**Six-axis floor robot for sheet panels, with its floor mounting and panel gripper**

**Who needs it**
- Car-body and appliance plants, which buy in lots for whole lines.
- It moves panels from pallets to conveyors in three shifts. The plants' own fitters must keep it running.

**Performance**
- Payload 210 kg including the gripper, reach 2.7 m to the wrist centre.
- The load's centre lies up to 200 mm ahead of the tool face and 150 mm to the side.
- At least 100°/s in the three main axes and 150°/s in the wrist axes.
- It serves the whole circle round its base, with no blind sector.
- With the gripper on, the tool tilts at least 100° either way from straight.
- Repeatability 0.1 mm.

**Panels**
- Smooth steel, up to 1.8 × 0.6 m and 60 kg, gripped from above and carried level.

**Safety**
- ISO 10218-1.
- If power or air fails, neither the arm nor the panel may drop.
- If slewing runs away at full speed and load, the arm must still be stopped mechanically.

**Site**
- Concrete floor; base and mounting within 1.2 × 1.2 m.
- No more than 1,600 kg, mounting included.
- Metal dust, oil mist and splashes: IP65.
- A forklift can move the robot.

**Must fit**
- Tool face to ISO 9409-1-125.
- Our present control cabinet, which stands apart: six inverters on a 560 V link, 24 V for brakes and valves, position data over RS-485.
- Plant air at 6 bar.

**Service**
- Any motor can be changed with the arm left assembled.
- Each axis finds its zero again without measuring equipment.

**Volume and maker**
- 2,000 a year.
- We machine, fabricate, fold sheet, paint and assemble. Foundries, forges, moulders, extruders, stampers, heat treaters, gear shops, electronics assemblers and catalogue suppliers work for us.

---

**1. What the stretched arm asks of each axis**

I divide the reach into a 350 mm shoulder offset, a 1,150 mm link arm and a 1,200 mm forearm that drops 41 mm. That gives 2,701 mm. The tool face lies 215 mm beyond the wrist centre.

The payload weighs 2.06 kN. Its levers set the holding torques:

| Axis | Needed | Drive, rated |
|---|---|---|
| A2 | 2.06 × 2.79 m = 5.7 kNm, plus about 5 for the arm itself | 36 Nm × 235 × 0.82 = 6.9 kNm |
| A3 | 2.06 × 1.64 m = 3.4 kNm, plus about 1.2 for wrist and forearm | 5.0 kNm, the reducer's limit |
| A4, A5 | 2.06 × 0.441 m = 0.91 kNm | 11 Nm × 150.3 × 0.82 = 1.36 kNm |
| A6 | 2.06 × 0.15 m = 0.31 kNm | 7 Nm × 121 × 0.82 = 0.69 kNm |

A1 carries no weight, only inertia. I estimate 4,150 kg m² with the arm stretched. The peak of 10.8 kNm then gives 2.6 rad/s², and full speed in 0.7 s.

Every joint has a bought two-stage cycloidal reducer, whose bearing pair carries the joint. Play in the gears ahead of it is divided by its ratio. The motors are bought servos with resolver and brake.

**2. Holding the arm up: a gas-loaded cylinder**

A2 alone can't hold about 10.8 kNm. A larger drive would need a 56 Nm motor and a reducer beyond 7 kNm. A steel spring is the other choice. For 22 to 31 kN over 252 mm it must store 14 kJ, which takes about 55 kg of spring steel at 800 MPa.

I choose a hydraulic cylinder with two 0.95 l accumulators of 3.6 kg each.
- Bore 56 and rod 32 leave 1,660 mm². From 135 to 215 bar that pulls with 22 to 36 kN.
- The rod eye sits 215 mm behind A2. At the lowest link position the lever is 206 mm, and 188 bar gives 6.4 kNm.
- I estimate that A2 is left with at most 5.5 kNm in any pose.
- A disc bursts at 315 bar, below the accumulators' 330.

**3. Slewing past a full turn, with the cables in the middle**

Cables looped outside would catch on the cell, so they rise through the A1 axis. The motor therefore stands beside it and drives a hollow reducer through a 24/110 spur pair.

A fixed stop 92 mm long at 263 mm radius would blot out 20° of the circle, before counting the dog. Instead the dog drags a slider 93.5 mm each way, so the axis turns ±185°.

The slider is a soft S235 tube, 40 × 4, between two hard shoes. A1's peak puts 10.8 kNm / 0.263 m = 41 kN on it, or 91 MPa, which it bears unharmed. In a runaway it folds over 51 mm. At an estimated 196 kN that absorbs 10.0 kJ. A drive that still pushes at its peak adds 41 kN × 51 mm = 2.1 kJ, which leaves 7.9 for the arm. At the 128°/s that the motor could give, the arm would bring 10.4. So A1 runs at 100°/s, and a monitor apart from the controller, not in the model yet, must cut its drive at 105, where the arm brings 7.0. After a hit the tube is replaced.

**4. Wrist motors behind the elbow**

Two 126 mm square motors side by side don't fit a nose 240 mm across. Ahead of the elbow they would also load A3, which has little in hand. So the A4 and A5 motors sit behind the elbow, where their 26 kg help to balance the forearm. Tilted by 14°, they drive the wrist through two 32 × 3 tubes with constant-velocity joints.

The small A6 motor fits in the nose. This saves a third long shaft, but makes that motor harder to reach.

In the wrist, a tube and a shaft run nested through the hollow A4 reducer. Bevel pairs turn the drive to A5 and A6. Shims set each mesh, and lip seals keep the oil rooms apart.

**5. Castings where the shape is hollow, plate where it is flat**

- **Base, column, link arm, neck and swing body:** ductile iron, sand-cast. At 2,000 a year cores give oil rooms and cable ways in one piece. Cast walls have 1.5° of draft, and most machined faces carry 3 mm of stock.
- **Forearm:** A356, hardened to T6, as iron would weigh 2.6 times as much at the far end of A2. Its twelve M16 screws bear on a steel ring: 12 × 118 kN over 10,700 mm² is 130 MPa.
- **Riser:** 610 × 10 pipe, twelve webs and two plates, welded, then faced on top. It spreads the foot's load over a 1,000 mm floor plate. At an estimated 27 kNm of tipping I allow 13 kN for each M20 anchor.
- **Gears:** 16MnCr5, case-hardened. A gear shop grinds the spur flanks and laps the bevel pairs.
- **Cylinder:** S355 tube and eye, welded, then bored and honed so the weld can't distort the finished bore.
- **Boxes:** laser-cut sheet folded into two U's and seam-welded, with foam gaskets under the lids.

**6. A panel that stays up**

Twelve 60 mm cups at 0.6 bar of vacuum hold 12 × 170 N = 2.0 kN. That is 3.5 times a 60 kg panel. They hang on two slotted aluminium rails 1,760 mm long.

The ejector feeds four circuits of three cups, each with a non-return valve and a vacuum switch. Only a powered vent valve releases the panel. The air valve is bistable and stays as it is in a stop.

**7. Cables that twist and bend**

The harness makes one loose turn on an acetal plate in the base, then climbs the axis. Over the 1.85 m between clamps, 185° of turn is 100°/m. If only the 0.95 m clear of the plate twists, it is 195°/m, and the thickest cable bears 200. A1 to A3 get single cores, which stand twist better than one thick cable.

Conduit carries the harness past the shoulder and up through the link arm. The tool hose crosses the wrist in one loop, so the controller keeps A4 + A6 within ±350°.

**8. Order of assembly**

1. Weld, face and anchor the riser.
2. Join column, A1 reducer, stop and base upside down; lower them onto the riser and fit the A1 motor.
3. Fit the A2 reducer and motor, then hang the cylinder on its tail pin.
4. Fit the link arm, A3 reducer, forearm and A3 motor.
5. Shim and pin the rod eye, then charge the cylinder.
6. Fit boxes and harness; close the lids.
7. Bolt on the bench-built neck and gear housing, with the A6 motor. Add the swing body, join it to the neck by the A5 reducer, and push in the two drive shafts with their motors.
8. Plug in the wrist motors, A6 through the hand hole, fill with oil and zero the axes.
9. Bolt on the suction frame.

**9. Service**

Each axis has a cartridge with a sprung pin. A gauge screwed onto it finds the deepest point of a notch on the neighbouring link. Magnetic plugs fill and drain the gear rooms.

Before the A2 motor comes off, the arm is leant forward onto a prop. The cylinder's oil is then let out through the charging coupling until the gauge reads zero, as its 6.4 kNm could lift the unloaded arm's 5. A hose and a hand pump for this come with the robot. A dead motor can't lean the arm: then a crane holds it where it stands while the oil is let out, and only after that is A2's brake opened and the arm brought onto the prop.

**10. Check against the brief**

The model that follows still lacks a hatch for the A6 motor, a pressure switch on the cylinder and the A1 monitor. All three hold up its release, and so do the check of the cabinet's stop circuit and the questions to the buyer.

- Payload and load offset: met for A2 and A4 to A6 by the holding torques above. For A3 to be tested, as its 8% in hand rests on an estimated arm weight.
- Reach: met, 2,701 mm.
- Speed: met without a panel, 100°/s at the slowest main axis, A1, and 172°/s at the slowest wrist axis. The fastest motor then turns at 4,504 of its 4,800 rpm. Under full standstill torque these speeds are for short moves only. With a panel at full reach A1's 100°/s is missed, by the friction sum below: the gripper needs cups that hold better on oil, or a mechanical hold. Or would slower slewing with panels do for the buyer?
- Whole circle: met, ±185°.
- Tilt with gripper: met, ±113°, with the rails lying across the forearm. The adapter plate can touch the A4 zeroing bracket at 114°. Before A6 makes a whole turn, the wrist must be straightened, or the rails hit the forearm.
- Repeatability, IP65 and ISO 10218-1: to be tested.
- Slewing runaway: to be tested, and only if the cabinet can take the A1 monitor. The arm's 7.0 kJ at 105°/s plus the drive's 2.1 stay within the tube's 10.0. The hit asks 52 kNm of the 24 M12 screws of the A1 reducer's case. In class 10.9 they would hold about 24 × 60 kN × 0.15 × 0.225 m = 49 kNm and might slip, so they are of class 12.9, which at 70 kN each hold 57 kNm. Six of them alone hold the dog: they grip with 14 kNm, and the rest shears each with 28 kN. Tube and screws have only about a tenth in hand by estimate, so a trial crash must prove them and the dog.
- Arm on power loss: spring brakes on all motors, whose torque has still to be settled with the motors' maker; holding to be tested.
- Panel size and weight: met for lifting at 0.6 bar of vacuum. Holding in fast swings, and without air: to be tested. Even at 100°/s and 2.7 m, 60 kg pulls sideways with 0.49 kN, which asks a friction of 0.34; oily steel gives less. Starting and braking at 2.6 rad/s² pull with another 0.42 kN. So the controller slews panels more slowly, and starts and brakes them more gently, within limits still to be found by trial with a power cut included.
- Floor area: met, about 1.0 m each way. Mass: met, 1,390 kg.
- Tool face: met, eleven M10 and a 10 H7 pin hole on a 125 circle, round an 80 H7 bore. Air: met, the plant's 6 bar feed a filter regulator made for 10. Cabinet: met for voltages and position data, with six 560 V motors, 24 V brakes and valves, and RS-485. The buyer must tell whether its inverters give A1 to A6 their 21, 28, 19, 9, 9 and 5.5 A, and 2.2 times that at peak. Whether its stop circuit can take the A1 monitor and the cylinder's pressure switch must be checked. The motor plugs' pin order needs checking against the chosen motors.
- Forklift: four frames with 190 × 73 mm openings; lift to be tested.
- Motor change: missed for A6, whose motor comes out with the wrist; met for the other five, with the arm propped, as each motor holds its axis's brake, and for A2 with the cylinder's oil let out as well. The forearm needs a hatch under the A6 motor, and its stiffness worked out anew.
- Zeroing without measuring equipment: missed, as a gauge must be screwed onto each cartridge in turn. Question to the buyer: will a gauge delivered with the robot do?
- 2,000 a year: the processes suit it.
- Three shifts: not shown. The lives of reducers, gears, rod seal and harness, and the motors' heating, must be worked out for the plants' cycle.

Trade-offs, of which the first three stay open:
- If the cylinder loses its gas, A2 is overloaded and the robot must stop. A pressure switch must trigger that stop, which is missed without one: its port, and its lead from the swinging cylinder through A1 to the cabinet, have still to be worked out. A2's brake must hold the arm alone: 10.8 kNm / 235 = 46 Nm, plus what catching it takes.
- At the far ends of A2 and A3 the harness bends on about half the usual radius, which shortens its life there. Its holders or free lengths must change, or the cables' maker must name a life for that bend.
- If only the upright stretch of the harness twists, it is overtwisted. This needs a trial.
- The forearm's thin walls and one link-arm boss may hold small voids, so the first castings are X-rayed.
- Cast edges at milled faces are broken by hand.

design.py (build123d, millimetres) builds the pieces and their assembly, and ends with product, the parts list, where each made piece names the folder of its shop programs. Part 1 of 5:

FILE: design.py
"""Six-axis floor robot, 210 kg at 2.7 m, on its riser and with a suction frame for sheet panels."""

import math
from collections import defaultdict, namedtuple
from functools import cache

from build123d import *


# ---------------------------------------------------------------- axes and pose
# In every link's own frame x points forward, y to the left and z up.
RISER_H = 155
SHOULDER_X, SHOULDER_Z = 350, 675
LINK_L = 1150
FOREARM_L, FOREARM_DROP = 1200, 41
FLANGE_X = 215
DECK_TILT = 14  # the wrist motors point down at the wrist by this angle
POSE = {"A1": 17, "A2": -105, "A3": 95, "A4": 0, "A5": 100, "A6": 21}
RANGE = {"A1": (-185, 185), "A2": (-140, -5), "A3": (-120, 155), "A4": (-350, 350), "A5": (-125, 125), "A6": (-350, 350)}
SPEED = {"A1": 100, "A2": 115, "A3": 112, "A4": 179, "A5": 172, "A6": 219}  # A1 is held to what its stop can take
ZEROING = {"A1": 43, "A2": -105, "A3": 20, "A4": 0, "A5": 0, "A6": 0}  # each gauge pin then stands over its notch

BASE = Pos(0, 0, RISER_H) * Rot(0, 0, 90)
COLUMN = BASE * Rot(0, 0, POSE["A1"])
LINK = COLUMN * Pos(SHOULDER_X, 0, SHOULDER_Z) * Rot(0, POSE["A2"] + 90, 0)
FOREARM = LINK * Pos(0, 0, LINK_L) * Rot(0, POSE["A3"] - 90, 0)
WRIST = FOREARM * Pos(FOREARM_L, 0, -FOREARM_DROP)
NECK = WRIST * Rot(POSE["A4"], 0, 0)
SWING = NECK * Rot(0, POSE["A5"], 0)

X, Y, Z = Vector(1, 0, 0), Vector(0, 1, 0), Vector(0, 0, 1)
HOME, OVER = Location(), Rot(180, 0, 0)
DRAFT = math.tan(math.radians(1.5))
STOCK = 3  # left on cast faces that are machined
PRESS, DRIVE_FIT, PLAY = 0.03, 0.08, 0.06  # on the shaft's diameter: under keyed hubs, of the counterbalance's tail pin, and of spigots
SEAT, N7 = 0.01, 0.02  # a k5 journal over its nominal size, and a tight bore under it
PITCH = {3: 0.5, 4: 0.7, 5: 0.8, 6: 1, 8: 1.25, 10: 1.5, 12: 1.75, 16: 2, 20: 2.5, 24: 3}
CLEAR = {3: 3.4, 4: 4.5, 5: 5.5, 6: 6.6, 8: 9, 10: 11, 12: 13.5, 16: 17.5, 20: 22, 24: 26}
HEAD = {3: 5.5, 4: 7, 5: 8.5, 6: 10, 8: 13, 10: 16, 12: 18, 16: 24, 20: 30}


# ---------------------------------------------------------------- places
def seat(at, z, x=None):
    """A place at a point, with its z and x along two directions."""
    z = Vector(z).normalized()
    x = Vector(x) if x is not None else X if abs(z.X) < 0.9 else Y
    return Location(Plane(Vector(at), x_dir=x - z * x.dot(z), z_dir=z))


def point(place, *at):
    return (place * Pos(*(at or (0, 0, 0)))).position


def way(place, along=Z):
    return point(place, *Vector(along).normalized()) - place.position


def up(place, z):
    return place * Pos(0, 0, z)


def ring(place, circle, count, start=0, z=0):
    """Places on a bolt circle."""
    return [place * Rot(0, 0, start + 360 * k / count) * Pos(circle / 2, 0, z) for k in range(count)]


def polar(radius, angle):
    return radius * math.cos(math.radians(angle)), radius * math.sin(math.radians(angle))


SIDE = seat((0, 0, 0), -Y)  # sketches in side view: x forward, y up, z to the right
AHEAD = seat((0, 0, 0), X, Y)  # z forward


# ---------------------------------------------------------------- outlines
def corners(points):
    """Lines (a, b) and arcs (a, middle, b) round a polygon whose corners are (x, y) or (x, y, radius)."""
    spots, bends = [Vector(*p[:2]) for p in points], []
    for k, p in enumerate(spots):
        radius = points[k][2] if len(points[k]) > 2 else 0
        a, b = (spots[k - 1] - p).normalized(), (spots[(k + 1) % len(spots)] - p).normalized()
        half = math.radians(a.get_angle(b)) / 2
        run = radius / math.tan(half)
        bends.append((p + a * run, p + (a + b).normalized() * (radius / math.sin(half) - radius), p + b * run) if radius else (p,))
    return linked(bends)


def belt(circles, inset=0):
    """Lines and arcs of a belt laid anticlockwise round circles (x, y, radius); it passes inside those of negative radius."""
    wheels, normals = [(Vector(x, y), r - inset) for x, y, r in circles], []
    for (a, ra), (b, rb) in zip(wheels, wheels[1:] + wheels[:1]):
        normals.append(math.degrees(math.atan2((b - a).Y, (b - a).X) - math.acos((ra - rb) / (b - a).length)))
    bends = []
    for k, (centre, r) in enumerate(wheels):
        turn = (normals[k] - normals[k - 1]) % (360 if r > 0 else -360)
        bends.append(tuple(centre + Vector(*polar(r, normals[k - 1] + turn * f)) for f in (0, 0.5, 1)))
    return linked(bends)


def linked(bends):
    path = []
    for bend, following in zip(bends, bends[1:] + bends[:1]):
        path += [bend] * (len(bend) == 3) + [(bend[-1], following[0])] * ((bend[-1] - following[0]).length > 1e-6)
    return path


def wire(path):
    return Wire([Edge.make_line(*s) if len(s) == 2 else Edge.make_three_point_arc(*s) for s in path])


def sketch(path, place=HOME):
    return Face(wire(path)).moved(place)


def oblong(x0, x1, y0, y1, radius=0):
    return corners([(x0, y0, radius), (x1, y0, radius), (x1, y1, radius), (x0, y1, radius)])


def half_section(profile):
    """The section of a round piece from points (diameter, z) or (diameter, z, radius)."""
    return sketch(corners([(p[0] / 2, *p[1:]) for p in profile]), SIDE)


def turned(profile, place=HOME):
    return Solid.revolve(half_section(profile), 360, Axis.Z).moved(place)


def rod(d, z0, z1, place=HOME):
    return Solid.make_cylinder(d / 2, z1 - z0).moved(up(place, z0))


def groove(inner, outer, z0, z1):
    return turned([(inner, z0), (outer, z0), (outer, z1), (inner, z1)])


def prism(path, z0, z1, place=HOME):
    return Solid.extrude(sketch(path), (0, 0, z1 - z0)).moved(up(place, z0))


def drafted(circles, z0, z1, place=HOME, parting=0):
    """A belt outline from z0 to z1, which narrows by the draft away from the parting."""
    levels = [z0, parting, z1] if z0 < parting < z1 else [z0, z1]
    return Solid.make_loft([wire(belt(circles, abs(z - parting) * DRAFT)).moved(Pos(0, 0, z)) for z in levels], ruled=True).moved(place)


def pad(x0, x1, y0, y1, r):
    return [(x0 + r, y0 + r, r), (x1 - r, y0 + r, r), (x1 - r, y1 - r, r), (x0 + r, y1 - r, r)]


# ---------------------------------------------------------------- turned pieces
Round = namedtuple("Round", "outer inner")


def steps(start, *lands, edge=0.5):
    """A contour from lands (diameter, z where it ends), with a chamfer on each open corner. A bore takes a negative edge."""
    out, z0 = [], start
    for k, (d, z1) in enumerate(lands):
        fall = [abs(edge) if not 0 <= n < len(lands) else min(abs(edge), max((d - lands[n][0]) / math.copysign(4, edge), 0)) for n in (k - 1, k + 1)]
        a, b = [c if c > 0.2 and d else 0 for c in fall]
        out += [(d - math.copysign(2 * a, edge), z0)] * bool(a) + [(d, z0 + a), (d, z1 - b)] + [(d - math.copysign(2 * b, edge), z1)] * bool(b)
        z0 = z1
    return out


def shape(start, outer, inner=None, edge=0.5):
    return Round(steps(start, *outer, edge=edge), steps(start, *(inner or [(0, outer[-1][1])]), edge=-edge))


def led_in(piece, d, z):
    """The piece with a 17 degree cone where its diameter d starts at z, over which a seal's lip rides up."""
    k = next(k for k, p in enumerate(piece.outer) if p[0] == d and p[1] > z)
    return piece._replace(outer=[*piece.outer[:k - 1], (d - 3, z), (d, z + 5), *piece.outer[k + 1:]])


def round_section(piece):
    return half_section(piece.outer + piece.inner[::-1])


# ---------------------------------------------------------------- sculpted bodies
def row_at(rows, station):
    """The row at a station, on curves that pass through the rows and never overshoot them."""
    return blend(rows, [b[0] - a[0] for a, b in zip(rows, rows[1:])], station - rows[0][0])


def blend(rows, spans, s):
    rates = [[(v - u) / h for u, v in zip(a, b)] for a, b, h in zip(rows, rows[1:], spans)]
    slopes = [rates[0], *([2 * p * q / (p + q) if p * q > 0 else 0 for p, q in zip(a, b)] for a, b in zip(rates, rates[1:])), rates[-1]]
    k = 0
    while k < len(spans) - 1 and s > spans[k]:
        s, k = s - spans[k], k + 1
    t, h = s / spans[k], spans[k]
    return [(1 + 2 * t) * (1 - t) ** 2 * a + t * (1 - t) ** 2 * h * p + t * t * (3 - 2 * t) * b + t * t * (t - 1) * h * q
            for a, b, p, q in zip(rows[k], rows[k + 1], slopes[k], slopes[k + 1])]


def section(x, y0, y1, z0, z1, r0, r1):
    """A rounded outline across x, with corners r0 at y0 and r1 at y1; it leans in by the draft from the parting z = 0."""
    edges = []
    for z in (z1, z0):
        inner = []
        for y, r, inward in ((y1, r1, -1), (y0, r0, 1))[:: 1 if z > 0 else -1]:
            foot, corner = Vector(x, y, 0), Vector(x, y + inward * DRAFT * abs(z), z)
            a, b = corner + (foot - corner) * min(r / abs(z), 0.97), corner + Y * inward * min(r, 0.47 * (y1 - y0))
            inner.append(b)
            edges += [Edge.make_line(foot, a), Edge.make_bezier(a, a + (corner - a) * 0.55, b + (corner - b) * 0.55, b)] if len(inner) == 1 else [
                Edge.make_line(*inner), Edge.make_bezier(b, b + (corner - b) * 0.55, a + (corner - a) * 0.55, a), Edge.make_line(a, foot)]
    return Wire(edges)


def body(rows, place=HOME, count=24):
    """A smooth solid along x through rows (x, y0, y1, z0, z1, r0, r1)."""
    spans = [math.hypot(b[0] - a[0], max(abs(v - u) for u, v in zip(a[1:5], b[1:5]))) for a, b in zip(rows, rows[1:])]
    return Solid.make_loft([section(*blend(rows, spans, k * sum(spans) / (count - 1))) for k in range(count)]).moved(place)


def inside(rows, wall, stations):
    """Rows of the room within a body."""
    out = []
    for x in stations:
        row, on = row_at(rows, x), row_at(rows, x + 1)
        out.append((x, *(row[i] + wall * math.hypot(1, on[i] - row[i]) * (1 if i % 2 else -1) for i in range(1, 5)), *(max(r - wall, 8) for r in row[5:])))
    return out


# ---------------------------------------------------------------- holes and machined seats
# A hole starts at its place and runs along that place's -z, as a screw's shank does.
Hole = namedtuple("Hole", "place d depth kind pitch through")
# A seat is milled down to its floor within d; the casting stands up to top there, round a cored hole. Its 30 degree lead-in is lead deep.
Seat = namedtuple("Seat", "place d floor cored top lead", defaults=[0])
LEAD, RING_LEAD = 0.7, 2  # of pilots and bearing seats, and of bores that an O-ring is pushed into


def drilled(places, d, depth, through=True):
    return [Hole(p, d, depth, "drill", 0, through) for p in places]


def reamed(places, d, depth, through=False):
    return [Hole(p, d, depth, "ream", 0, through) for p in places]


def tapped(places, m, depth, through=False, pitch=None):
    return [Hole(p, m, depth, "tap", pitch or PITCH[m], through) for p in places]


def set_screw_hole(tip, m, wall):
    return tapped([up(tip, wall)], m, wall + 1, True)


def plug_holes(places, wall):
    """For the wrist's M10 x 1 oil plugs."""
    return tapped([up(p, 1) for p in places], 10, wall + 1, True, 1)


def notch(place):
    """The cone in which a zeroing gauge finds its deepest point."""
    return drilled([up(place, 1)], 8, 1.5, False)


def drill_size(hole):
    """Diameter and full depth of the drilled hole."""
    if hole.kind == "tap":
        return round(hole.d - hole.pitch + 0.01, 1), hole.depth + (0 if hole.through else 4.5 * hole.pitch)
    if hole.kind == "ream":
        return hole.d - (0.2 if hole.d < 13 else 0.5), hole.depth + (0.5 if hole.d < 13 and not hole.through else 0)
    return hole.d, hole.depth


def hole_shapes(holes):
    shapes = []
    for hole in holes:
        core, deep = drill_size(hole)
        end = [(0, hole.depth)] if hole.through else [(core, z) for z in sorted({hole.depth, deep}) if hole.kind != "drill"] + [(0, deep + 0.3 * core)]
        shapes.append(turned([(0, 0.2), (hole.d, 0.2), (hole.d, -hole.depth), *((d, -z) for d, z in end)], hole.place))
    return shapes


def cut(*shapes):
    add(list(shapes), mode=Mode.SUBTRACT, clean=False)


def machine(setups, holes):
    """Mills a casting's seats and drills its holes."""
    for seats in setups:
        for s in seats:
            mouth = [(s.d, s.top - s.lead), (s.d + 2 * (s.lead + 1) * math.tan(math.radians(30)), s.top + 1)] if s.lead else [(s.d, s.top + 1)]
            cut(turned([(0, s.floor), (s.d, s.floor), *mouth, (0, s.top + 1)], s.place))
    cut(*hole_shapes(holes))


def threads(holes):
    return [{"male": False, "d": h.d, "pitch": h.pitch, "from": list(h.place.position), "to": list(point(h.place, 0, 0, -h.depth))} for h in holes if h.kind == "tap"]


def thread(male, d, z0, z1, pitch=None):
    return {"male": male, "d": d, "pitch": pitch or PITCH[d], "from": [0, 0, z0], "to": [0, 0, z1]}


# ---------------------------------------------------------------- keys and gears
# Square keys with round ends. The 4 and the 6 are DIN 6885 A; the 25 and 40 shafts, some of them hollow, take the next smaller width.
# The one in the 72 barrel only clocks the manifold.
KEYS = {12: (4, 2.5, 12), 20: (6, 3.5, 20), 25: (6, 3, 14), 32: (10, 5, 24), 40: (10, 5, 12), 72: (6, 3, 14)}  # width, depth in the shaft, length


def keyway(d):
    """Width of a hub's keyway, and its reach from the axis."""
    width, deep, _ = KEYS[d]
    return width + 0.04, d / 2 + width - deep + 0.3


def keyway_shape(d, z0, z1):
    width, reach = keyway(d)
    return prism(oblong(0, reach, -width / 2, width / 2), z0, z1)


def key_place(d, z):
    return seat((d / 2 - KEYS[d][1], 0, z), X, Z)


def key_shape(d, place=HOME):
    width, _, length = KEYS[d]
    return prism(belt([((width - length) / 2, 0, width / 2), ((length - width) / 2, 0, width / 2)]), 0, width, place)


Gear = namedtuple("Gear", "module teeth z0 z1")
BACKLASH = 0.08
SPLINE_16, SPLINE_25 = Gear(0.8, 18, 0, 0), Gear(0.8, 29, 0, 0)  # involute splines, centred on their flanks


def gap_angle(module, teeth, radius):
    """Half the angle of the gap between two 20 degree involute teeth at a radius."""
    pitch_r, involute = module * teeth / 2, lambda a: math.tan(a) - a
    pressure = math.acos(min(pitch_r * math.cos(math.radians(20)) / radius, 1))
    return math.degrees((math.pi * module / 2 + BACKLASH) / (2 * pitch_r) - involute(math.radians(20)) + involute(pressure))


def spur_gaps(gear):
    """The gaps of a spur gear, which has a tooth on its x axis."""
    m, n = gear[:2]
    root, tip = m * (n / 2 - 1.25), m * (n / 2 + 1.1)
    start = max(root, m * n / 2 * math.cos(math.radians(20)))
    left, right = [[Vector(*polar(r, side * gap_angle(m, n, r))) for r in (root, start, (start + tip) / 2, tip)] for side in (1, -1)]
    out = Vector(tip + m, 0)
    path = [tuple(right[1:]), (right[3], out), (out, left[3]), tuple(left[:0:-1]), (left[0], Vector(root, 0), right[0])]
    path += [(right[0], right[1]), (left[1], left[0])] * (start > root)
    gap = prism(path, gear.z0 - 0.01, gear.z1 + 0.01)
    return [gap.moved(Rot(0, 0, (k + 0.5) * 360 / n)) for k in range(n)]


def spline_hole(spline):
    """The corners of the broach for a spline's hub."""
    m, n = spline[:2]
    flank = [(r, 180 / n - gap_angle(m, n, r) + math.degrees(0.01 / r)) for r in (m * (n / 2 + h) for h in (-1, -0.4, 0.2, 0.7, 1.2))]
    tooth = [(r, -a) for r, a in flank] + flank[::-1]
    return [tuple(round(v, 3) for v in polar(r, a + 360 * k / n)) for k in range(n) for r, a in tooth]


def hub_cut(piece, bore):
    """The keyway for a shaft's diameter, or the hole for a spline."""
    z0, z1 = piece.outer[0][1] - 1, piece.outer[-1][1] + 1
    return prism(corners(spline_hole(bore)), z0, z1) if isinstance(bore, Gear) else keyway_shape(bore, z0, z1)


def bevel_point(gear, height, side=0):
    """A point of a mitre gear's gap on the back cone, at a height over the pitch cone. The apex is the origin."""
    pitch_r = gear.module * gear.teeth / 2
    back = pitch_r * math.sqrt(2) + height
    return Vector(*polar(back / math.sqrt(2), side * math.sqrt(2) * gap_angle(gear.module, gear.teeth * math.sqrt(2), back)), pitch_r - height / math.sqrt(2))


BEVEL_FLANK = (-1.2, -0.6, -0.3, 0, 0.4, 0.8, 1.15)  # heights in modules


def bevel_gaps(gear):
    flat = lambda p: Vector(p.X / p.Z, p.Y / p.Z, 1)
    ends = []
    for z in (0.6 * gear.z0, 1.25 * gear.z1):
        left, right = [[flat(bevel_point(gear, h * gear.module, side)) * z for h in BEVEL_FLANK] for side in (1, -1)]
        ends.append(Wire([Edge.make_line(*right[:2]), Edge.make_spline(right[1:]), Edge.make_line(right[-1], left[-1]),
                          Edge.make_spline(left[:0:-1]), Edge.make_line(left[1], left[0]), Edge.make_line(left[0], right[0])]))
    gap = Solid.make_loft(ends, ruled=True)
    return [gap.moved(Rot(0, 0, (k + 0.5) * 360 / gear.teeth)) for k in range(gear.teeth)]


def meshed(place, gear, other_place, other):
    """A gear's place, turned so that its teeth lie in the other's gaps."""
    def phase(a, b, teeth):
        toward = point(a.inverse() * b, 0, 0, 10)
        return math.atan2(toward.Y, toward.X) * teeth / math.tau
    return place * Rot(0, 0, (phase(place, other_place, gear.teeth) + phase(other_place, place, other.teeth) - 0.5) % 1 * 360 / gear.teeth)


def make_round(piece, holes=()):
    """A plain turned piece."""
    with BuildPart() as part:
        revolve(round_section(piece), Axis.Z)
        if holes:
            cut(*hole_shapes(holes))
    return part.part


def make_ring(bore, outside, width):
    return make_round(shape(0, [(outside, width)], [(bore, width)], 0.3))


def make_wheel(piece, gear, bore=None, holes=()):
    """A spur gear, keyed, splined or bolted."""
    with BuildPart() as part:
        revolve(round_section(piece), Axis.Z)
        cut(*spur_gaps(gear), *hole_shapes(holes))
        if bore:
            cut(hub_cut(piece, bore))
    return part.part


def make_hub(piece, bore, holes=()):
    with BuildPart() as part:
        revolve(round_section(piece), Axis.Z)
        cut(hub_cut(piece, bore), *hole_shapes(holes))
    return part.part


def make_shaft(piece, keys, gear=None):
    """A shaft with keyseats (diameter, z), and its pinion or spline if it has one."""
    with BuildPart() as part:
        revolve(round_section(piece), Axis.Z)
        cut(*(key_shape(d, key_place(d, z)) for d, z in keys), *(spur_gaps(gear) if gear else ()))
    return part.part


def make_bevel(piece, gear, bore):
    with BuildPart() as part:
        revolve(round_section(piece), Axis.Z)
        cut(*bevel_gaps(gear), keyway_shape(bore, 0, piece.outer[-1][1] + 1))
    return part.part


# ---------------------------------------------------------------- plates and sheet boxes
Plate = namedtuple("Plate", "outline thickness windows holes")


def make_plate(plate, top_edge=0, bottom_edge=0):
    """The outline's upper and lower edge may take a chamfer."""
    with BuildPart() as part:
        extrude(sketch(plate.outline), plate.thickness, dir=Z)
        for level, size in ((-1, top_edge), (0, bottom_edge)):
            if size:
                chamfer(part.edges().group_by(Axis.Z)[level], size)
        if plate.windows or plate.holes:
            cut(*(prism(w, -1, plate.thickness + 1) for w in plate.windows), *hole_shapes(plate.holes))
    return part.part


def disc(d, x=0, y=0):
    spots = [Vector(x, y) + Vector(*polar(d / 2, a)) for a in (0, 90, 180, 270, 360)]
    return [tuple(spots[:3]), tuple(spots[2:])]


# A folded piece: the outer corners (x, z) of its U, anticlockwise, its length along y, windows (place, outline), and the radius on the corners
# of its legs. Bends have one thickness inside.
Folded = namedtuple("Folded", "path length thickness holes windows corner")
Lid = namedtuple("Lid", "place plate gasket window screws")
Case = namedtuple("Case", "shell hood hood_place lids nuts")
SHEET, RIM, CLINCH_HOLE = 2, 18, 5.4
LID_EDGE = 0.4  # chamfer on the lids that are too large to tumble
GASKET_T, GASKET_SET = 3, 2  # foam, as cut and as squeezed
CLINCH_NUT = shape(-0.9, [(CLINCH_HOLE, 0), (7.9, 2)], [(4, 2)], 0.1)


def make_folded(piece):
    t, spots = piece.thickness, [Vector(*p) for p in piece.path]
    normals = [Z.cross((b - a).normalized()) for a, b in zip(spots, spots[1:])]
    within = [p + n * t for p, n in zip(spots, [normals[0], *(a + b for a, b in zip(normals, normals[1:])), normals[-1]])]
    bent = lambda line, r: [(p.X, p.Y, r * (0 < k < len(line) - 1)) for k, p in enumerate(line)]
    with BuildPart() as part:
        extrude(sketch(corners(bent(spots, 2 * t) + bent(within, t)[::-1]), SIDE), piece.length / 2, both=True)
        fillet(part.edges().filter_by(Axis.X).group_by(Axis.Z)[-1], piece.corner)
        cut(*hole_shapes(piece.holes), *(prism(outline, -t - 1, 1, place) for place, outline in piece.windows))
    return part.part


def lid(place, width, length, holes=(), windows=()):
    """A flat lid with its gasket and eight screws, over a window in a wall."""
    w, run = width / 2, length / 2
    outline, window = oblong(-w, w, -run, run, 4), oblong(RIM - w, w - RIM, RIM - run, run - RIM, 4)
    spots = [Pos(i * (w - 11), j * (run - 11), 0) for i in (-1, 0, 1) for j in (-1, 0, 1) if i or j]
    return Lid(place, Plate(outline, SHEET, windows, drilled([up(p, SHEET) for p in spots], CLEAR[4], SHEET) + list(holes)),
               Plate(oblong(4 - w, w - 4, 4 - run, run - 4, 4), GASKET_T, [window], drilled([up(p, GASKET_T) for p in spots], CLEAR[4], GASKET_T)), window, [place * p for p in spots])


def case(width, length, depth, shell_holes, lids, nuts=(), holes=(), windows=()):
    """A box of two U's, welded tight along their edges: the shell is its floor on z = 0 and its sides, the hood its top and its ends."""
    w, run, top = width / 2, length / 2, seat((0, 0, depth), -Z, Y)
    nuts = [p for one in lids for p in one.screws] + list(nuts)
    shell = Folded([(-w, depth), (-w, 0), (w, 0), (w, depth)], length, SHEET, shell_holes, [], 2 * SHEET)
    hood = Folded([(-run, depth - SHEET), (-run, 0), (run, 0), (run, depth - SHEET)], width - 2 * SHEET, SHEET,
                  [h._replace(place=top.inverse() * h.place) for h in drilled(nuts, CLINCH_HOLE, SHEET) + list(holes)],
                  [(top.inverse() * place, outline) for place, outline in [(one.place, one.window) for one in lids] + list(windows)], SHEET)
    return Case(shell, hood, top, lids, nuts)


# ---------------------------------------------------------------- standard parts
def hexagon(flats):
    return corners([polar(flats / math.sqrt(3), 60 * k) for k in range(6)])


def make_screw(m, length):
    """ISO 4762."""
    socket = {3: 2.5, 4: 3, 5: 4, 6: 5, 8: 6, 10: 8, 12: 10, 16: 14, 20: 17}[m]
    with BuildPart() as part:
        revolve(half_section([(0, -length), (m - 1.2, -length), (m, 0.6 - length), (m, 0), (HEAD[m], 0), (HEAD[m], 0.9 * m), (HEAD[m] - 0.2 * m, m), (0, m)]), Axis.Z)
        cut(prism(hexagon(socket), 0.45 * m, m + 1))
    return part.part


def make_set_screw(m, length):
    """ISO 4026."""
    with BuildPart() as part:
        revolve(half_section([(0, -length), (0.76 * m, -length), (m, 0.12 * m - length), (m, 0), (0, 0)]), Axis.Z)
        cut(prism(hexagon(m / 2), -0.39 * length, 1))
    return part.part


FLATS = {8: (13, 5.3, 6.8), 12: (18, 7.5, 10.8), 20: (30, 12.5, 18), 24: (36, 15, 21.5)}  # across flats, head height, nut height


def make_bolt(m, length):
    """ISO 4017."""
    with BuildPart() as part:
        extrude(sketch(hexagon(FLATS[m][0])), FLATS[m][1], dir=Z)
        revolve(half_section([(0, -length), (m - 1.2, -length), (m, 0.6 - length), (m, 0), (0, 0)]), Axis.Z)
    return part.part


def make_nut(m, flats=None, height=None):
    with BuildPart() as part:
        extrude(sketch(hexagon(flats or FLATS[m][0])), height or FLATS[m][2], dir=Z)
        cut(rod(m, -1, 30))
    return part.part


def make_key(d):
    with BuildPart() as part:
        add(key_shape(d))
    return part.part


def make_o_ring(bore, cord):
    with BuildPart() as part:
        Torus((bore + cord) / 2, cord / 2)
    return part.part


def make_oil_plug(m, length):
    """DIN 906 with a magnet; it lies below z = 0."""
    with BuildPart() as part:
        revolve(round_section(shape(-length, [(m, 0)])), Axis.Z)
        cut(prism(hexagon(m / 2), -length / 2, 1))
    return part.part


BEARINGS = {"6001": (12, 28, 8, 17), "6002": (15, 32, 9, 20.5), "6004": (20, 42, 12, 27), "6005": (25, 47, 12, 32), "6807": (35, 47, 7, 39),
            "6910": (50, 72, 12, 55), "NNF 5007": (35, 62, 36, 43.5), "NNF 5010": (50, 80, 40, 59.5)}  # bore, outside, width, outside of the inner ring
CLEARANCES = {"6001": "C4", "6002": "C4", "6005": "C4", "6004": "C3", "6807": "C3"}  # ISO 5753 groups of the ball bearings that are pressed by both rings


def make_bearing_ring(size, outer):
    bore, outside, width, race = BEARINGS[size]
    return make_ring(race + PLAY, outside, width) if outer else make_ring(bore, race, width)


# Zeroing cartridges: thread, its length, and the reach of the sprung pin. A gauge screwed on in place of the cap pushes the pin into the next link's notch.
CARTRIDGES = {"Zeroing cartridge": (12, 11, 14), "A1 zeroing cartridge": (20, 28, 55), "A2 zeroing cartridge": (12, 14, 125)}
PIN_GAP, SHORT_REACH = 2, CARTRIDGES["Zeroing cartridge"][2]
BRACKET_W, BRACKET_H, BRACKET_SCREWS = 20, 16, [Pos(x, 0, 0) for x in (-7, 7)]
BRACKET_SLOT = oblong(-21, 24, -BRACKET_W / 2 - 0.05, BRACKET_W / 2 + 0.05, 7)
ON_EDGE = seat((0, BRACKET_W / 2, 0), -Y)


def make_zeroing_cartridge(name):
    m, length, reach = CARTRIDGES[name]
    return make_round(shape(-reach, [(3, 2 - reach), (m - 2, -length), (m, 0), (m + 4, 4), (12, 14)]))


def zeroing_bracket(length, nose):
    """It stands on edge in a slot, and holds a cartridge at a length from its foot and a height nose over the slot's floor."""
    outline = corners([(-13, 0), (13, 0), (13, 4), (length - 22, 4), (length - 22, nose - 12, 2), (length + 11, nose - 12, 2), (length + 11, nose, 2),
                       (length - 10, nose), (length - 10, BRACKET_H, 4), (-13, BRACKET_H)])
    return Plate(outline, BRACKET_W, [], drilled([ON_EDGE.inverse() * up(p, BRACKET_H) for p in BRACKET_SCREWS], CLEAR[5], BRACKET_H)
                 + tapped([ON_EDGE.inverse() * Pos(length, 0, nose)], 12, 12, True, 1.5))


# End stops of A2 and A3: a pin in the link arm meets a buffer on a cast lug, half a degree beyond each end of the range.
STOP_D, STOP_HEAD, STOP_DEPTH, BUFFER_L = 40, 44, 50, 32
STOP_PIN = shape(-STOP_DEPTH + 1, [(STOP_D + 2 * PRESS, 0), (STOP_HEAD, 39)], edge=1)
BUFFER = shape(-12, [(10, 0), (36, BUFFER_L)], edge=1)
Stop = namedtuple("Stop", "lug buffer")


def end_stops(centre, radius, angles, level, length):
    """The lugs' outlines in side view, and the buffers' places at a level to the right, for a pin that swings between two angles."""
    stops = []
    for angle, s in zip(sorted(angles), (-1, 1)):
        face = Pos(*centre, 0) * Rot(0, 0, angle + s / 2) * Pos(radius, s * (STOP_HEAD / 2 + BUFFER_L), level)
        lug = [(*tuple(point(face, x, y, 0))[:2], r) for x, y, r in pad(-24, 24, *sorted((-s * level * DRAFT, s * length)), 6)]
        stops.append(Stop(lug, SIDE * face * seat((0, 0, 0), (0, -s, DRAFT))))
    return stops


# A conduit holder: a ring on a stem, whose stud draws its cone into a countersink. The ring's centre is the origin; the stem runs down z.
Holder = namedtuple("Holder", "bore width reach m tilt")
SINK, STUDS = 1, {5: 8, 8: 11, 10: 13, 12: 16}  # under the face: the cone's rim, and the stud's end


def make_holder(holder):
    outside, stem, turn = holder.bore * 1.2 + 4, round(1.6 * holder.m), Rot(holder.tilt - 90, 0, 0)
    with BuildPart() as part:
        add(rod(outside, -holder.width / 2, holder.width / 2, turn))
        add(prism(oblong(-outside / 2 - holder.m, outside / 2 + holder.m, -0.6 * holder.m, 0.6 * holder.m, 2), -0.35 * holder.width, 0.35 * holder.width, turn))
        add(turned([(0, 0), (stem - 0.2, 0), (stem - 0.2, 0.06 - holder.reach - SINK), (0, -holder.reach - SINK - 0.3 * stem)]))
        add(rod(holder.m, -holder.reach - STUDS[holder.m], 0))
        cut(rod(holder.bore, -holder.bore * 2, holder.bore * 2, turn))
    return part.part


def holder_holes(holders):
    mouths = [([up(place, 3 - kind.reach)], kind.m) for kind, place in holders.values()]
    return [h for mouth, m in mouths for h in drilled(mouth, round(1.6 * m), 3 + SINK, False) + tapped(mouth, m, STUDS[m] + 4)]


CONDUIT_D = 46.5
SHORT_HOLDER, LONG_HOLDER = Holder(CONDUIT_D, 24, 60, 10, 0), Holder(CONDUIT_D, 24, 135, 12, 0)
TILTED_HOLDER, HOSE_HOLDER = Holder(CONDUIT_D, 30, 71, 10, 40), Holder(12, 10, 16, 5, 0)
TALL_HOLDER, TOOL_CLIP, TOOL_HOLDER = Holder(12, 16, 70, 8, 0), Holder(17, 16, 20, 5, 0), Holder(17, 16, 70, 8, 0)
ANGLED_CLIP = Holder(17, 16, 43, 8, 30)

# ---------------------------------------------------------------- bought reducers
# Two-stage cycloidal units with their own main bearings. z = 0 is the back of the case's flange, and the output faces +z.
Reducer = namedtuple("Reducer", "flange_d body_d out_d back flange front bolts out_bolts bore ratio kg rated face_ring")
REDUCERS = {
    "A1": Reducer(480, 420, 396, 12, 80, 110, (450, 24, 12), (300, 16, 16), 136, 49, 105, 4900, 160),
    "A2": Reducer(400, 340, 310, 70, 30, 65, (370, 24, 12), (210, 16, 20), 60, 235, 88, 7000, 90),
    "A3": Reducer(322, 282, 250, 50, 25, 55, (303, 24, 10), (150, 12, 16), 60, 235, 46, 5000, 190),
    "A4": Reducer(236, 196, 172, 30, 37, 71, (216, 16, 10), (148, 10, 10), 44, 51, 20, 1400, 105),
    "A5": Reducer(236, 196, 172, 30, 37, 71, (216, 16, 10), (136, 10, 10), 44, 51, 20, 1400, 156),
    "A6": Reducer(204, 168, 146, 20, 26, 46, (186, 16, 8), (104, 12, 10), 30, 121, 10, 800, 55),
}
PILOT = 3  # depth of the recess that centres an output
CASE_RING_Z = -6  # the O-ring that shuts the oil room behind a case
A1_DRAIN = Pos(*polar(182, -60), REDUCERS["A1"].front)  # a port in the output's face, from the foot of the oil room


def case_bolts(axis, place=HOME, z=0):
    circle, count, _ = REDUCERS[axis].bolts
    return ring(place, circle, count, 180 / count, z)


def output_bolts(axis, place=HOME, z=0):
    circle, count, _ = REDUCERS[axis].out_bolts
    return ring(place, circle, count, {"A5": 18, "A6": 15}.get(axis, 0), REDUCERS[axis].front + z)


def races(axis):
    """Bore, outside and width of a reducer's main bearings, and where the two stand."""
    r = REDUCERS[axis]
    width = round((r.back + r.front) / 6)
    return r.out_d - 8, r.out_d + 12, width, (6 - r.back, r.front - 14 - width)


def make_reducer_case(axis):
    r, (bore, outside, width, (rear, front)), z = REDUCERS[axis], races(axis), CASE_RING_Z
    with BuildPart() as part:
        revolve(round_section(shape(-r.back, [(r.body_d - PLAY, 0), (r.flange_d, r.flange), (r.body_d - PLAY, r.front - 5)],
                                    [(outside, rear + width), (bore + 10, front), (outside, r.front - 5)], 0.8)), Axis.Z)
        cut(groove(r.body_d - 3.2, r.body_d + 1, z - 1.4, z + 1.4))
        cut(*hole_shapes(drilled(case_bolts(axis, z=r.flange), CLEAR[r.bolts[2]], r.flange)))
        if axis == "A1":  # scallops between the bolts
            cut(*(prism(oblong(-22, 20, -15, 15, 10), 0, 40, p) for p in ring(HOME, r.flange_d, r.bolts[1], 0, r.flange - 38)))
    return part.part


def output_holes(axis):
    r = REDUCERS[axis]
    m = r.out_bolts[2]
    return drilled(output_bolts(axis), CLEAR[m], r.front + r.back) if axis == "A5" else tapped(output_bolts(axis), m, 2 * m)


def make_reducer_output(axis):
    r, (bore, _, width, (rear, front)) = REDUCERS[axis], races(axis)
    with BuildPart() as part:
        revolve(round_section(shape(-r.back, [(r.out_d, rear - 0.05), (bore - PLAY, front + width + 0.05), (r.out_d - PLAY, r.front)],
                                    [(r.bore, 10), (r.bore + 14, 20), (r.bore, r.front)])), Axis.Z)
        cut(*hole_shapes(output_holes(axis)), groove(r.face_ring - 1, r.face_ring + 7, r.front - 2.4, r.front + 1))
        if axis == "A1":
            cut(rod(10, -42, 1, A1_DRAIN), rod(8, 0, 20, A1_DRAIN * seat((0, 0, -38), (*polar(1, -60), 0))), groove(13.2, 18.8, -1.6, 1).moved(A1_DRAIN))
    return part.part


CENTRE_SCREWS = ring(HOME, 156, 6, 0, 0)
CENTRE_GEAR_Z = -32  # the face of the A1 input that carries the centre gear
MITRE_SEAT = 12.02  # under the wrist's small bevel gears
INPUTS = {  # start, lands before the journal, journal's end, lands after it, bores, key (diameter, z)
    "A1": (CENTRE_GEAR_Z - 8, [(130 - PLAY, CENTRE_GEAR_Z), (180, -14)], 100, [], [(116, 100)], None),
    "A2": (-266, [(50, -195), (36, -72)], 50, [], [(32 + PLAY, -214), (0, 50)], None),
    "A3": (-40, [], 54, [(50, 126)], [(0, 72), (32 + PLAY, 126)], None),
    "A4": (-50, [(40 + PRESS, -36)], 66, [], [(29, 66)], (40, -43)),
    "A5": (-24, [], 51, [(25 + SEAT, 75)], None, (25, 63)),
    "A6": (-30, [(MITRE_SEAT, -11)], 40, [], None, (12, -20)),
}
A1_INPUT_HOLES = tapped([up(HOME, CENTRE_GEAR_Z) * OVER * p for p in CENTRE_SCREWS], 8, 18, True)


def make_reducer_input(axis):
    start, before, end, after, bores, key = INPUTS[axis]
    bore = REDUCERS[axis].bore
    with BuildPart() as part:
        revolve(round_section(shape(start, [*before, (bore - PLAY, 10.05), (bore + 12, 19.95), (bore - PLAY, end), *after], bores)), Axis.Z)
        if key:
            add(key_shape(key[0], key_place(*key)))
        elif axis == "A1":
            cut(*hole_shapes(A1_INPUT_HOLES))
        else:
            cut(keyway_shape(32, *((start - 1, bores[0][1]) if axis == "A2" else (bores[0][1], bores[1][1] + 1))))
    return part.part


def make_main_bearing(axis):
    return make_ring(*races(axis)[:3])


def make_reducer_seal(axis):
    return make_ring(REDUCERS[axis].out_d, races(axis)[1], 8)


# ---------------------------------------------------------------- bought servo motors
# z = 0 is the flange's face and the shaft points along +z. The two sockets stand on the +x side, swivelled by an angle. Inside
# They are wound for 1.2 to 1.35 Nm/A, so that their EMF at the axes' top speeds (3700 to 4500 rpm) is under 360 V of the 396 V that the link gives.
# Standstill torque holds the load without end; top speed under that torque is short-time duty.
Motor = namedtuple("Motor", "side length flange spigot circle m shaft shaft_l swivel kg newton_metres amps kw")
MOTORS = {
    "Main": Motor(190, 365, 18, 180, 215, 12, 32, 58, 90, 36, 36, 28, 7.2),
    "Elbow": Motor(190, 265, 18, 180, 215, 12, 32, 58, -90, 27, 27, 20, 5.5),
    "Wrist": Motor(126, 232, 14, 110, 130, 8, 20, 40, 40, 13, 11, 9, 2.6),
    "Flange": Motor(90, 190, 10, 80, 100, 6, 16, 23, None, 6, 7, 5.5, 1.6),
}
MOTOR_SEALS = {"Main": (37, 47, 4), "Elbow": (37, 47, 4), "Flange": (21, 29, 4)}  # bore, outside and width, in the motors whose shafts stand in oil
SHAFT_END_HOLES = tapped([Pos(0, 0, MOTORS["Main"].shaft_l)], 12, 28)  # DIN 332 DS M12 in the 32 k6 shaft
GUARD_SCREWS = [seat((x, MOTORS["Main"].side / 2, -290), Y) for x in (-30, 10)]


def motor_bolts(size, place=HOME, z=0):
    return ring(place, MOTORS[size].circle, 4, 45, z)


def sockets(size):
    """The mouths of the power and the resolver socket; z points out."""
    m = MOTORS[size]
    if m.swivel is None:
        return [seat((x, 0, -m.length - 14), -Z) for x in (-16, 17)]
    out = Vector(0, *polar(1, m.swivel)[::-1])
    return [seat(Vector(m.side / 2 + 26, y, z - m.length) + out * 26, out) for y, z in ((-18, 92), (18, 50))]


def motor_parts(size):
    """Bore, outside, z and length of the rings in a motor."""
    m = MOTORS[size]
    room, journal, rear = round(0.8 * m.side), m.shaft + 5, round(-0.62 * m.length)
    return {"bearing": (journal + PLAY, 2 * journal, -16, 12), "stator": (round(0.5 * m.side) + 1, room, rear, -22 - rear),
            "brake": (journal + 1, room, rear - 20 - round(0.12 * m.length), round(0.12 * m.length)), "resolver": (journal + 1, 2 * journal, 6 - m.length, 16)}


def rear_bearing_z(size):
    return motor_parts(size)["stator"][2] - 16


def make_motor_housing(size):
    m, rings = MOTORS[size], motor_parts(size)
    half, room, small = m.side / 2, rings["stator"][1], rings["bearing"][1]
    square = lambda c: corners([(*tuple(Vector(half, s * (half - c)).rotate(Axis.Z, a))[:2], 6) for a in (0, 90, 180, 270) for s in (-1, 1)])
    with BuildPart() as part:
        extrude(sketch(square(0.1 * m.side)), m.flange, dir=-Z)
        add(prism(square(0.22 * m.side), 22 - m.length, -m.flange))
        revolve(half_section([(0, -m.length), (0.82 * m.side, -m.length, 10), (0.88 * m.side, 22 - m.length), (0, 22 - m.length)]), Axis.Z)
        revolve(round_section(shape(-1, [(m.spigot - 2.4, 2.1), (m.spigot - PLAY, 3.5)], edge=0.3)), Axis.Z)  # spigot with the groove for its O-ring
        for z in (-0.2, -0.55, -0.78):  # seams between the end shields, the stator and the brake
            cut(prism(oblong(-m.side, m.side, -m.side, m.side), 0, 2, Pos(0, 0, round(z * m.length))).cut(
                prism(square(0.22 * m.side), -m.length, 0).scale(0.98)))
        tie = 8 if m.side > 150 else 5
        for head in GridLocations(round(0.5 * m.side), round(0.86 * m.side), 2, 2).local_locations:  # the rear shield's four screws
            add(rod(HEAD[tie], 22 - m.length - tie, 23 - m.length, head))
            cut(prism(hexagon(0.75 * tie), 21 - m.length - tie, 20 - m.length, head))
        for mouth, d in zip(sockets(size), (40 if m.side > 150 else 26, 22)):
            add(rod(d, -38 if m.swivel else -15, 0, mouth))
            if m.swivel:
                add(rod(d + 3, -28, d / 2 + 3, seat(point(mouth, 0, 0, -26), X)))
        cut(*(rod(HEAD[m.m] + 3, -m.length, -m.flange, p) for p in motor_bolts(size)), *(rod(CLEAR[m.m], -m.flange - 1, 1, p) for p in motor_bolts(size)))
        cut(turned([(0, 4 - m.length), *steps(4 - m.length, (small, rings["brake"][2]), (room, sum(rings["brake"][2:])), (small, rings["stator"][2]),
                                              (room, -18), (small, -4), (m.shaft + 6, 4), edge=0.1), (0, 4)]))
        if size in MOTOR_SEALS:
            _, outside, width = MOTOR_SEALS[size]
            cut(rod(outside, -width - 1, 0))
        if size == "Main":
            cut(*hole_shapes(tapped(GUARD_SCREWS, 8, 11)))
    return part.part


def make_motor_rotor(size):
    m, (_, _, rear, _) = MOTORS[size], motor_parts(size)["stator"]
    journal = m.shaft + 5
    with BuildPart() as part:
        revolve(round_section(shape(6 - m.length, [(journal, rear - 3.95), (journal + 6, rear + 2), (round(0.5 * m.side), -24), (journal + 6, -16.05), (journal, 0),
                                                   (m.shaft + SEAT * (m.shaft > 30), m.shaft_l)])), Axis.Z)
        if size == "Main":
            cut(*hole_shapes(SHAFT_END_HOLES))
        if size == "Flange":
            cut(*spur_gaps(SPLINE_16._replace(z0=3.9, z1=m.shaft_l)))
        else:
            add(key_shape(m.shaft, key_place(m.shaft, m.shaft_l - 3 - KEYS[m.shaft][2] / 2)))
    return part.part


def make_motor_ring(size, kind):
    bore, outside, _, length = motor_parts(size)[kind]
    return make_ring(bore, outside, length)


# ---------------------------------------------------------------- base
FOOT, FOOT_CORNER, FOOT_T = 770, 125, 28
BASE_TOP, BASE_DECK = 270, 240  # the face under the A1 reducer, and the underside of that deck
TUNNEL_X, TUNNEL_Z, TUNNEL_D = -290, 135, 120
SLEEVE_D = 112  # the bore for the cable sleeve
GLIDE_D = 620
GLIDE_PLATE = Plate(disc(GLIDE_D), 5, [], [])  # it lies in a rebate of the foot, and the harness rolls on it
FORK_X, FORK_Y = 200, 350
A1_SEAT = seat((0, 0, BASE_TOP + REDUCERS["A1"].front), -Z)
FOOT_BOLTS = [p * Pos(0, y, 0) for p in ring(HOME, 824, 4, 45, FOOT_T) for y in (-55, 55)]  # 8 x M24
FOOT_PINS = ring(HOME, 824, 2, 45, FOOT_T)
FORK_PADS = [seat((sx * (FORK_X - 28), sy * FORK_Y, FOOT_T), Z, X * sx) for sx in (1, -1) for sy in (1, -1)]
FORK_BOLTS = [p * Pos(-17, 0, 0) for p in FORK_PADS]
BASE_HOLDERS = {"base": (LONG_HOLDER, seat((*polar(178, 168.75), BASE_DECK - STOCK - LONG_HOLDER.reach), -Z, (*polar(1, 125), 0)))}
SLEEVE_SCREWS = ring(seat((0, 0, BASE_DECK), -Z), 150, 4, 45)
CONNECTOR_BOX = seat((TUNNEL_X, 0, 187), -X, -Y)
CONNECTOR_SCREWS = [Pos(x, y, 0) for x in (-95, 95) for y in (-100, -10)]
DRAIN_PLUG = seat((*polar(212, 60), 252), (*polar(1, 60), 0))
POST_R, POST_AT = 298, 141  # the post with the notch of A1
POST_SEAT = Pos(*polar(POST_R, POST_AT), 252)
LEDGE_Z = 222  # under the stop of A1
TRAY_SEAT, TRAY_FLAT = Pos(-263, 0, LEDGE_Z), oblong(-40, 27, -152, 152, 12)
# The tray is screwed down first; its dowel holes are then reamed through it into the base, so that both dowels go in and share a hit
TRAY_SCREW_Y, TRAY_PIN_Y, TRAY_PIN_D, TRAY_PIN_L, TRAY_PIN_DEPTH = 60, 100, 20, 60, 20
TRAY_SCREWS, TRAY_PINS = ([Pos(0, s * y, 0) for s in (1, -1)] for y in (TRAY_SCREW_Y, TRAY_PIN_Y))


def octagon(across, corner, r):
    return [(*tuple(Vector(across / 2 - r, s * (across / 2 - corner - 0.4 * r)).rotate(Axis.Z, a))[:2], r) for a in (0, 90, 180, 270) for s in (-1, 1)]

@cache
def base_skin():
    with BuildPart() as part:
        add(drafted(octagon(FOOT, FOOT_CORNER, 30), -STOCK, FOOT_T + 2, parting=-STOCK))
        revolve(half_section([(0, 10), (660, 10), (530, 110, 200), (426, 228, 100), (422, BASE_TOP + PILOT + STOCK), (0, BASE_TOP + PILOT + STOCK)]), Axis.Z)
        add(drafted(pad(TUNNEL_X - 70, -120, -140, 140, 24), 10, 255, parting=-STOCK))
        cut(prism(corners([(TUNNEL_X - 80, LEDGE_Z + STOCK), (-232, LEDGE_Z + STOCK, 3), (-230, 260), (TUNNEL_X - 80, 260)]), -150, 150, SIDE))
        add(drafted([(*polar(POST_R, POST_AT), 20), (-166, 118, 20)], 10, 255, parting=-STOCK))
    return part.solid()


@cache
def base_rooms():
    """The bell with its cable tunnel, and the flat that takes the connector box."""
    bell = turned([(0, -70), (600, -70), (604, -STOCK), (602, 26, 20), (500, 106, 200), (384, BASE_DECK - STOCK, 16), (104, BASE_DECK - STOCK), (104, 275), (98, 330), (0, 330)])
    flat = prism(oblong(TUNNEL_X - 90, TUNNEL_X, -170, 170), FOOT_T + 2, 270)
    tunnel = rod(TUNNEL_D, TUNNEL_X - 10, -200, seat((0, 0, TUNNEL_Z), X))
    tunnel += [prism(oblong(-116, 116, 40, top, 24), x, -120, AHEAD) for x, top in ((TUNNEL_X + 27, LEDGE_Z - 26), (-210, 234))]
    tunnel -= [prism(belt([(0, s * y, 17) for y in (TRAY_SCREW_Y, 130)]), -46, 0, TRAY_SEAT) for s in (1, -1)]  # bosses for the tray's screws and dowels
    return [bell, tunnel, flat]


BASE_UNDER = [Seat(OVER, 930, 0, 600, STOCK), Seat(OVER, 176, -BASE_DECK, 100, STOCK - BASE_DECK), Seat(OVER, SLEEVE_D, -BASE_TOP - 6, 100, -BASE_DECK, RING_LEAD),
              Seat(OVER, GLIDE_D + 4, -GLIDE_PLATE.thickness - 0.3, 600, 0)]
DECK_SPOTS = [Seat(p, 30, 0, 0, STOCK) for p in output_bolts("A1", A1_SEAT, BASE_TOP - BASE_DECK)]
BASE_GATE = oblong(FOOT / 2 - 2, FOOT / 2 + 26, -50, 50, 12)  # the flat where the gate is milled off
BASE_ABOVE = [Seat(HOME, 426, BASE_TOP + PILOT, 106, BASE_TOP + PILOT + STOCK), Seat(HOME, REDUCERS["A1"].out_d, BASE_TOP, 106, BASE_TOP + PILOT, LEAD),
              *(Seat(p, 52, 0, 0, 2) for p in FOOT_BOLTS), *(Seat(p, 116, 0, 0, 2) for p in FORK_PADS), Seat(POST_SEAT, 34, 0, 0, STOCK)]
BASE_HOLES = (drilled(FOOT_BOLTS, CLEAR[24], FOOT_T) + reamed([up(p, 2) for p in FOOT_PINS], 20, FOOT_T + 2, True) + tapped(FORK_BOLTS, 20, FOOT_T, True)
              + drilled([p * OVER for p in output_bolts("A1", A1_SEAT)], CLEAR[16], BASE_TOP - BASE_DECK) + tapped(SLEEVE_SCREWS, 6, 12)
              + tapped([CONNECTOR_BOX * p for p in CONNECTOR_SCREWS], 8, 16) + holder_holes(BASE_HOLDERS)
              + tapped([TRAY_SEAT * p for p in TRAY_SCREWS], 16, 27) + reamed([TRAY_SEAT * p for p in TRAY_PINS], TRAY_PIN_D, TRAY_PIN_DEPTH) + reamed([POST_SEAT], 10, 13)
              + drilled([A1_SEAT * A1_DRAIN * OVER], 10, 16) + tapped([up(DRAIN_PLUG, 1)], 16, 28, pitch=1.5))


def make_base():
    with BuildPart() as part:
        add(base_skin())
        cut(*base_rooms(), prism(BASE_GATE, -1, 34), prism(TRAY_FLAT, 0, 5, TRAY_SEAT))
        machine([BASE_UNDER, DECK_SPOTS, BASE_ABOVE], BASE_HOLES)
    return part.part


# The stop of A1 allows more than one turn: a dog under the reducer's rim drags a slider along a tray, onto a buffer at 185.5 degrees each way.
# The slider is a soft steel tube between two shoes. In an overrun it stands in line between the dog and the tray's end wall. It bears the drive's
# peak torque (41 kN) unharmed, and folds over 51 mm to stop the stretched, loaded arm from full speed.
DOG_BOLTS, DOG_R = (0, 1, 2, 21, 22, 23), 287  # of the reducer's case, on whose pilot the dog bears; the reach of its nose
DOG_HALF = [(DOG_R - 2.3, 12.5, 2), (240.6, 32.2, -6.5), (0, 0, 236), (*polar(230.1, 42), 6), (*polar(216.2, 42), 6)]
DOG_CIRCLES = [*((x, -y, r) for x, y, r in DOG_HALF[::-1]), *DOG_HALF, (0, 0, -REDUCERS["A1"].body_d / 2 - 0.05)]
DOG = Plate(belt(DOG_CIRCLES), 20, [], drilled([case_bolts("A1", z=20)[k] for k in DOG_BOLTS], 12.5, 20))
CRUSH_D, CRUSH_BORE, CRUSH_L, SHOE_T, SLIDE = 40, 32, 76, 8, 93.5
TRAY_W, TRAY_T, TRAY_RIB, TRAY_WALL, TRAY_H, GROOVE_W = 50, 41, 5, 30, 104, 30
CRUSH_Z, GUIDE_Z, GUIDE_D, PAD_D, PAD_L, PAD_PROUD = 68, 97, 6, 10, 12, 2  # heights over the ledge: the dog's middle, and the rod that keeps the slider in
TRAY_GAP = SLIDE + CRUSH_L / 2 + SHOE_T + PAD_PROUD  # from the middle to each end wall
TRAY_END = TRAY_GAP + TRAY_WALL
CRUSH_TUBE = Round(steps(-CRUSH_L / 2, (CRUSH_D, CRUSH_L / 2), edge=1), steps(-CRUSH_L / 2, (CRUSH_BORE, CRUSH_L / 2), edge=-0.3))  # the chamfers start the folds
GUIDE_ROD = shape(-TRAY_END, [(GUIDE_D, TRAY_END)], edge=0.1)
SHOE_SIDE = [(GROOVE_W / 2 - 0.3, TRAY_T + 0.1 - CRUSH_Z, 1), (GROOVE_W / 2 - 0.3, -19, 6.5), (22, -10, 4), (22, 8, 4), (8, TRAY_H - CRUSH_Z, 4)]
SHOE, SHOE_SPIGOT = corners(SHOE_SIDE + [(-x, y, r) for x, y, r in SHOE_SIDE[::-1]]), 4
SHOE_RELIEF, RELIEF_T = oblong(-24, 24, -40, -21, 6.5), 4.5  # sets the tongue back from the groove's round corners
SHOE_HOLES = drilled([Pos(0, GUIDE_Z - CRUSH_Z, SHOE_T)], CLEAR[GUIDE_D], SHOE_T)
TRAY_GROOVE = oblong(-GROOVE_W / 2, GROOVE_W / 2, -TRAY_GAP, TRAY_GAP, 6.2)
DOG_WAYS = [TRAY_SEAT.inverse() * Rot(0, 0, 180 + s * 31.5) * Pos(DOG_R + 1.5, 0, LEDGE_Z) for s in (1, -1)]  # where the nose passes each wall
DOG_WAY, DOG_WAY_Z = oblong(-26, 0, -28, 28, 8.5), CRUSH_Z - DOG.thickness / 2 - 2
TRAY_SCREW_Z = 25
TRAY_SINKS = [Seat(p, 26, TRAY_SCREW_Z - 0.5, 0, TRAY_T) for p in TRAY_SCREWS]
TRAY_PADS = [seat((-6, s * TRAY_GAP, CRUSH_Z + 8), Y * -s) for s in (-1, 1)]
TRAY_HOLES = (drilled([p * OVER for p in TRAY_SCREWS], CLEAR[16], TRAY_SCREW_Z) + reamed([p * OVER for p in TRAY_PINS], TRAY_PIN_D, TRAY_T, True)
              + drilled([seat((0, s * TRAY_END, GUIDE_Z), Y * s) for s in (1, -1)], GUIDE_D + 0.1, TRAY_WALL) + drilled([up(p, -TRAY_WALL) * OVER for p in TRAY_PADS], PAD_D + 0.1, TRAY_WALL))
TRAY_BUFFER = shape(PAD_PROUD - PAD_L, [(PAD_D, PAD_PROUD)])


def tray_outline(stock=0):
    """The tray seen from behind; stock lies on the faces that are milled."""
    half = [(TRAY_END, -stock), (TRAY_END, TRAY_H), (TRAY_GAP - stock, TRAY_H), (TRAY_GAP - stock, TRAY_T + TRAY_RIB + stock, stock)]
    return corners(half + [(-y, *rest) for y, *rest in half[::-1]])


def make_stop_slider():
    """One of the two shoes; z = 0 is the face that the dog or the wall meets."""
    with BuildPart() as part:
        extrude(sketch(SHOE), SHOE_T, dir=Z)
        add(rod(CRUSH_BORE - 0.2, SHOE_T, SHOE_T + SHOE_SPIGOT))
        cut(prism(SHOE_RELIEF, -1, RELIEF_T), *hole_shapes(SHOE_HOLES))
    return part.part


def make_stop_tray():
    with BuildPart() as part:
        extrude(sketch(tray_outline(), AHEAD), TRAY_W / 2, both=True)
        cut(prism(TRAY_GROOVE, TRAY_T, TRAY_T + TRAY_RIB + 1), *(prism(DOG_WAY, DOG_WAY_Z, TRAY_H + 1, p) for p in DOG_WAYS))
        machine([TRAY_SINKS], TRAY_HOLES)
    return part.part


# ---------------------------------------------------------------- column
PIVOT_X, PIVOT_Z, BALANCER_Y = -440, 630, -265
TAIL_D, TAIL_RIGHT, TAIL_LEFT = 138, -224, 85
A2_FACE_Y, A2_MOTOR_Y = -60, 215
A2_SEAT = seat((SHOULDER_X, A2_FACE_Y, SHOULDER_Z), -Y)
A2_MOTOR = seat((SHOULDER_X, A2_MOTOR_Y, SHOULDER_Z), -Y, Z)
CENTRE_GEAR, A1_PINION = Gear(2.5, 110, 0, 20), Gear(2.5, 24, 28.5, 58.5)
A1_MOTOR = seat((*polar(2.5 * (CENTRE_GEAR.teeth + A1_PINION.teeth) / 2, 200), 469), -Z, Y)
TAIL_SEAT = seat((PIVOT_X, TAIL_RIGHT, PIVOT_Z), -Y)
A2_STOP_R, A2_STOP_AT = 228, -38  # the link arm's pin
A2_STOPS = end_stops((SHOULDER_X, SHOULDER_Z), A2_STOP_R, [A2_STOP_AT - a - 90 for a in RANGE["A2"]], 100, 62)
RESOLVER_BOX = Pos(-352, -60, 704)
RESOLVER_SCREWS = [Pos(x, y, 0) for x in (-42, 42) for y in (-44, 44)]
LUG_Y = 316
A1_CARTRIDGE = Pos(*polar(POST_R, POST_AT - ZEROING["A1"]), 411)
POST_H = A1_CARTRIDGE.position.Z - CARTRIDGES["A1 zeroing cartridge"][2] - PIN_GAP - POST_SEAT.position.Z
NOTCH_POST, POST_NOTCH = shape(-12, [(10 + PRESS, 0), (16, POST_H)]), notch(Pos(0, 0, POST_H))
A2_NOTCH_R, A2_LUG_Y = 234, 4
A2_LUG = Vector(SHOULDER_X, SHOULDER_Z) + Vector(*polar(A2_NOTCH_R, -ZEROING["A2"]))
A2_CARTRIDGE = seat((A2_LUG.X, A2_LUG_Y, A2_LUG.Y), Y)
A2_SUMP_Z = -95  # where the drum's oil room is widest
COLUMN_PLUGS = [seat((*polar(240, a), 424), (*polar(1, a), 0)) for a in (60, 120)] + [A2_SEAT * seat((*polar(207, 75), A2_SUMP_Z), (*polar(1, 75), 0))]
A2_DRAIN_L = 40  # from the lowest point of that room, square to the column's underside
A2_DRAIN = up(A2_SEAT * seat((0, -190, A2_SUMP_Z), (*polar(1, -65), 0)), A2_DRAIN_L)
# x, underside, top, left side, right side, lower and upper corner
COLUMN_ROWS = [(-462, 580, 680, -78, 188, 24, 16), (-420, 542, 692, -82, 192, 34, 16), (-350, 490, 692, -84, 194, 44, 16), (-250, 432, 690, -85, 195, 56, 16),
               (-170, 412, 700, -85, 195, 56, 16), (-70, 408, 720, -88, 192, 50, 18), (30, 408, 756, -98, 140, 40, 24), (130, 408, 826, -115, 57, 30, 36),
               (240, 408, 852, -125, 55, 40, 44), (350, 440, 850, -115, 55, 50, 50), (450, 505, 815, -95, 55, 50, 50), (515, 590, 750, -70, 52, 40, 40)]
WELL_ROWS = [(-276, 472, 790, -48, 162, 16, 20), (-250, 472, 790, -56, 170, 16, 20), (-60, 472, 800, -60, 168, 16, 20), (30, 472, 830, -70, 116, 16, 20), (100, 472, 870, -70, 50, 16, 20)]
MAST_HOLDER = {"mast": (LONG_HOLDER, seat((8, 0, SHOULDER_Z), -X, -Y))}  # over the hollow of A1
COLUMN_HOLDERS = {"side": (SHORT_HOLDER, seat((-300, 144, 590), Y, (0.6, 0, -0.8))),
                  "tail": (SHORT_HOLDER, seat((-385, -50, 442.7), (-0.56, 0, -0.83), (0.83, 0, -0.56))), "ring": (LONG_HOLDER, seat((0, -375, 415), -Y, -Z))}
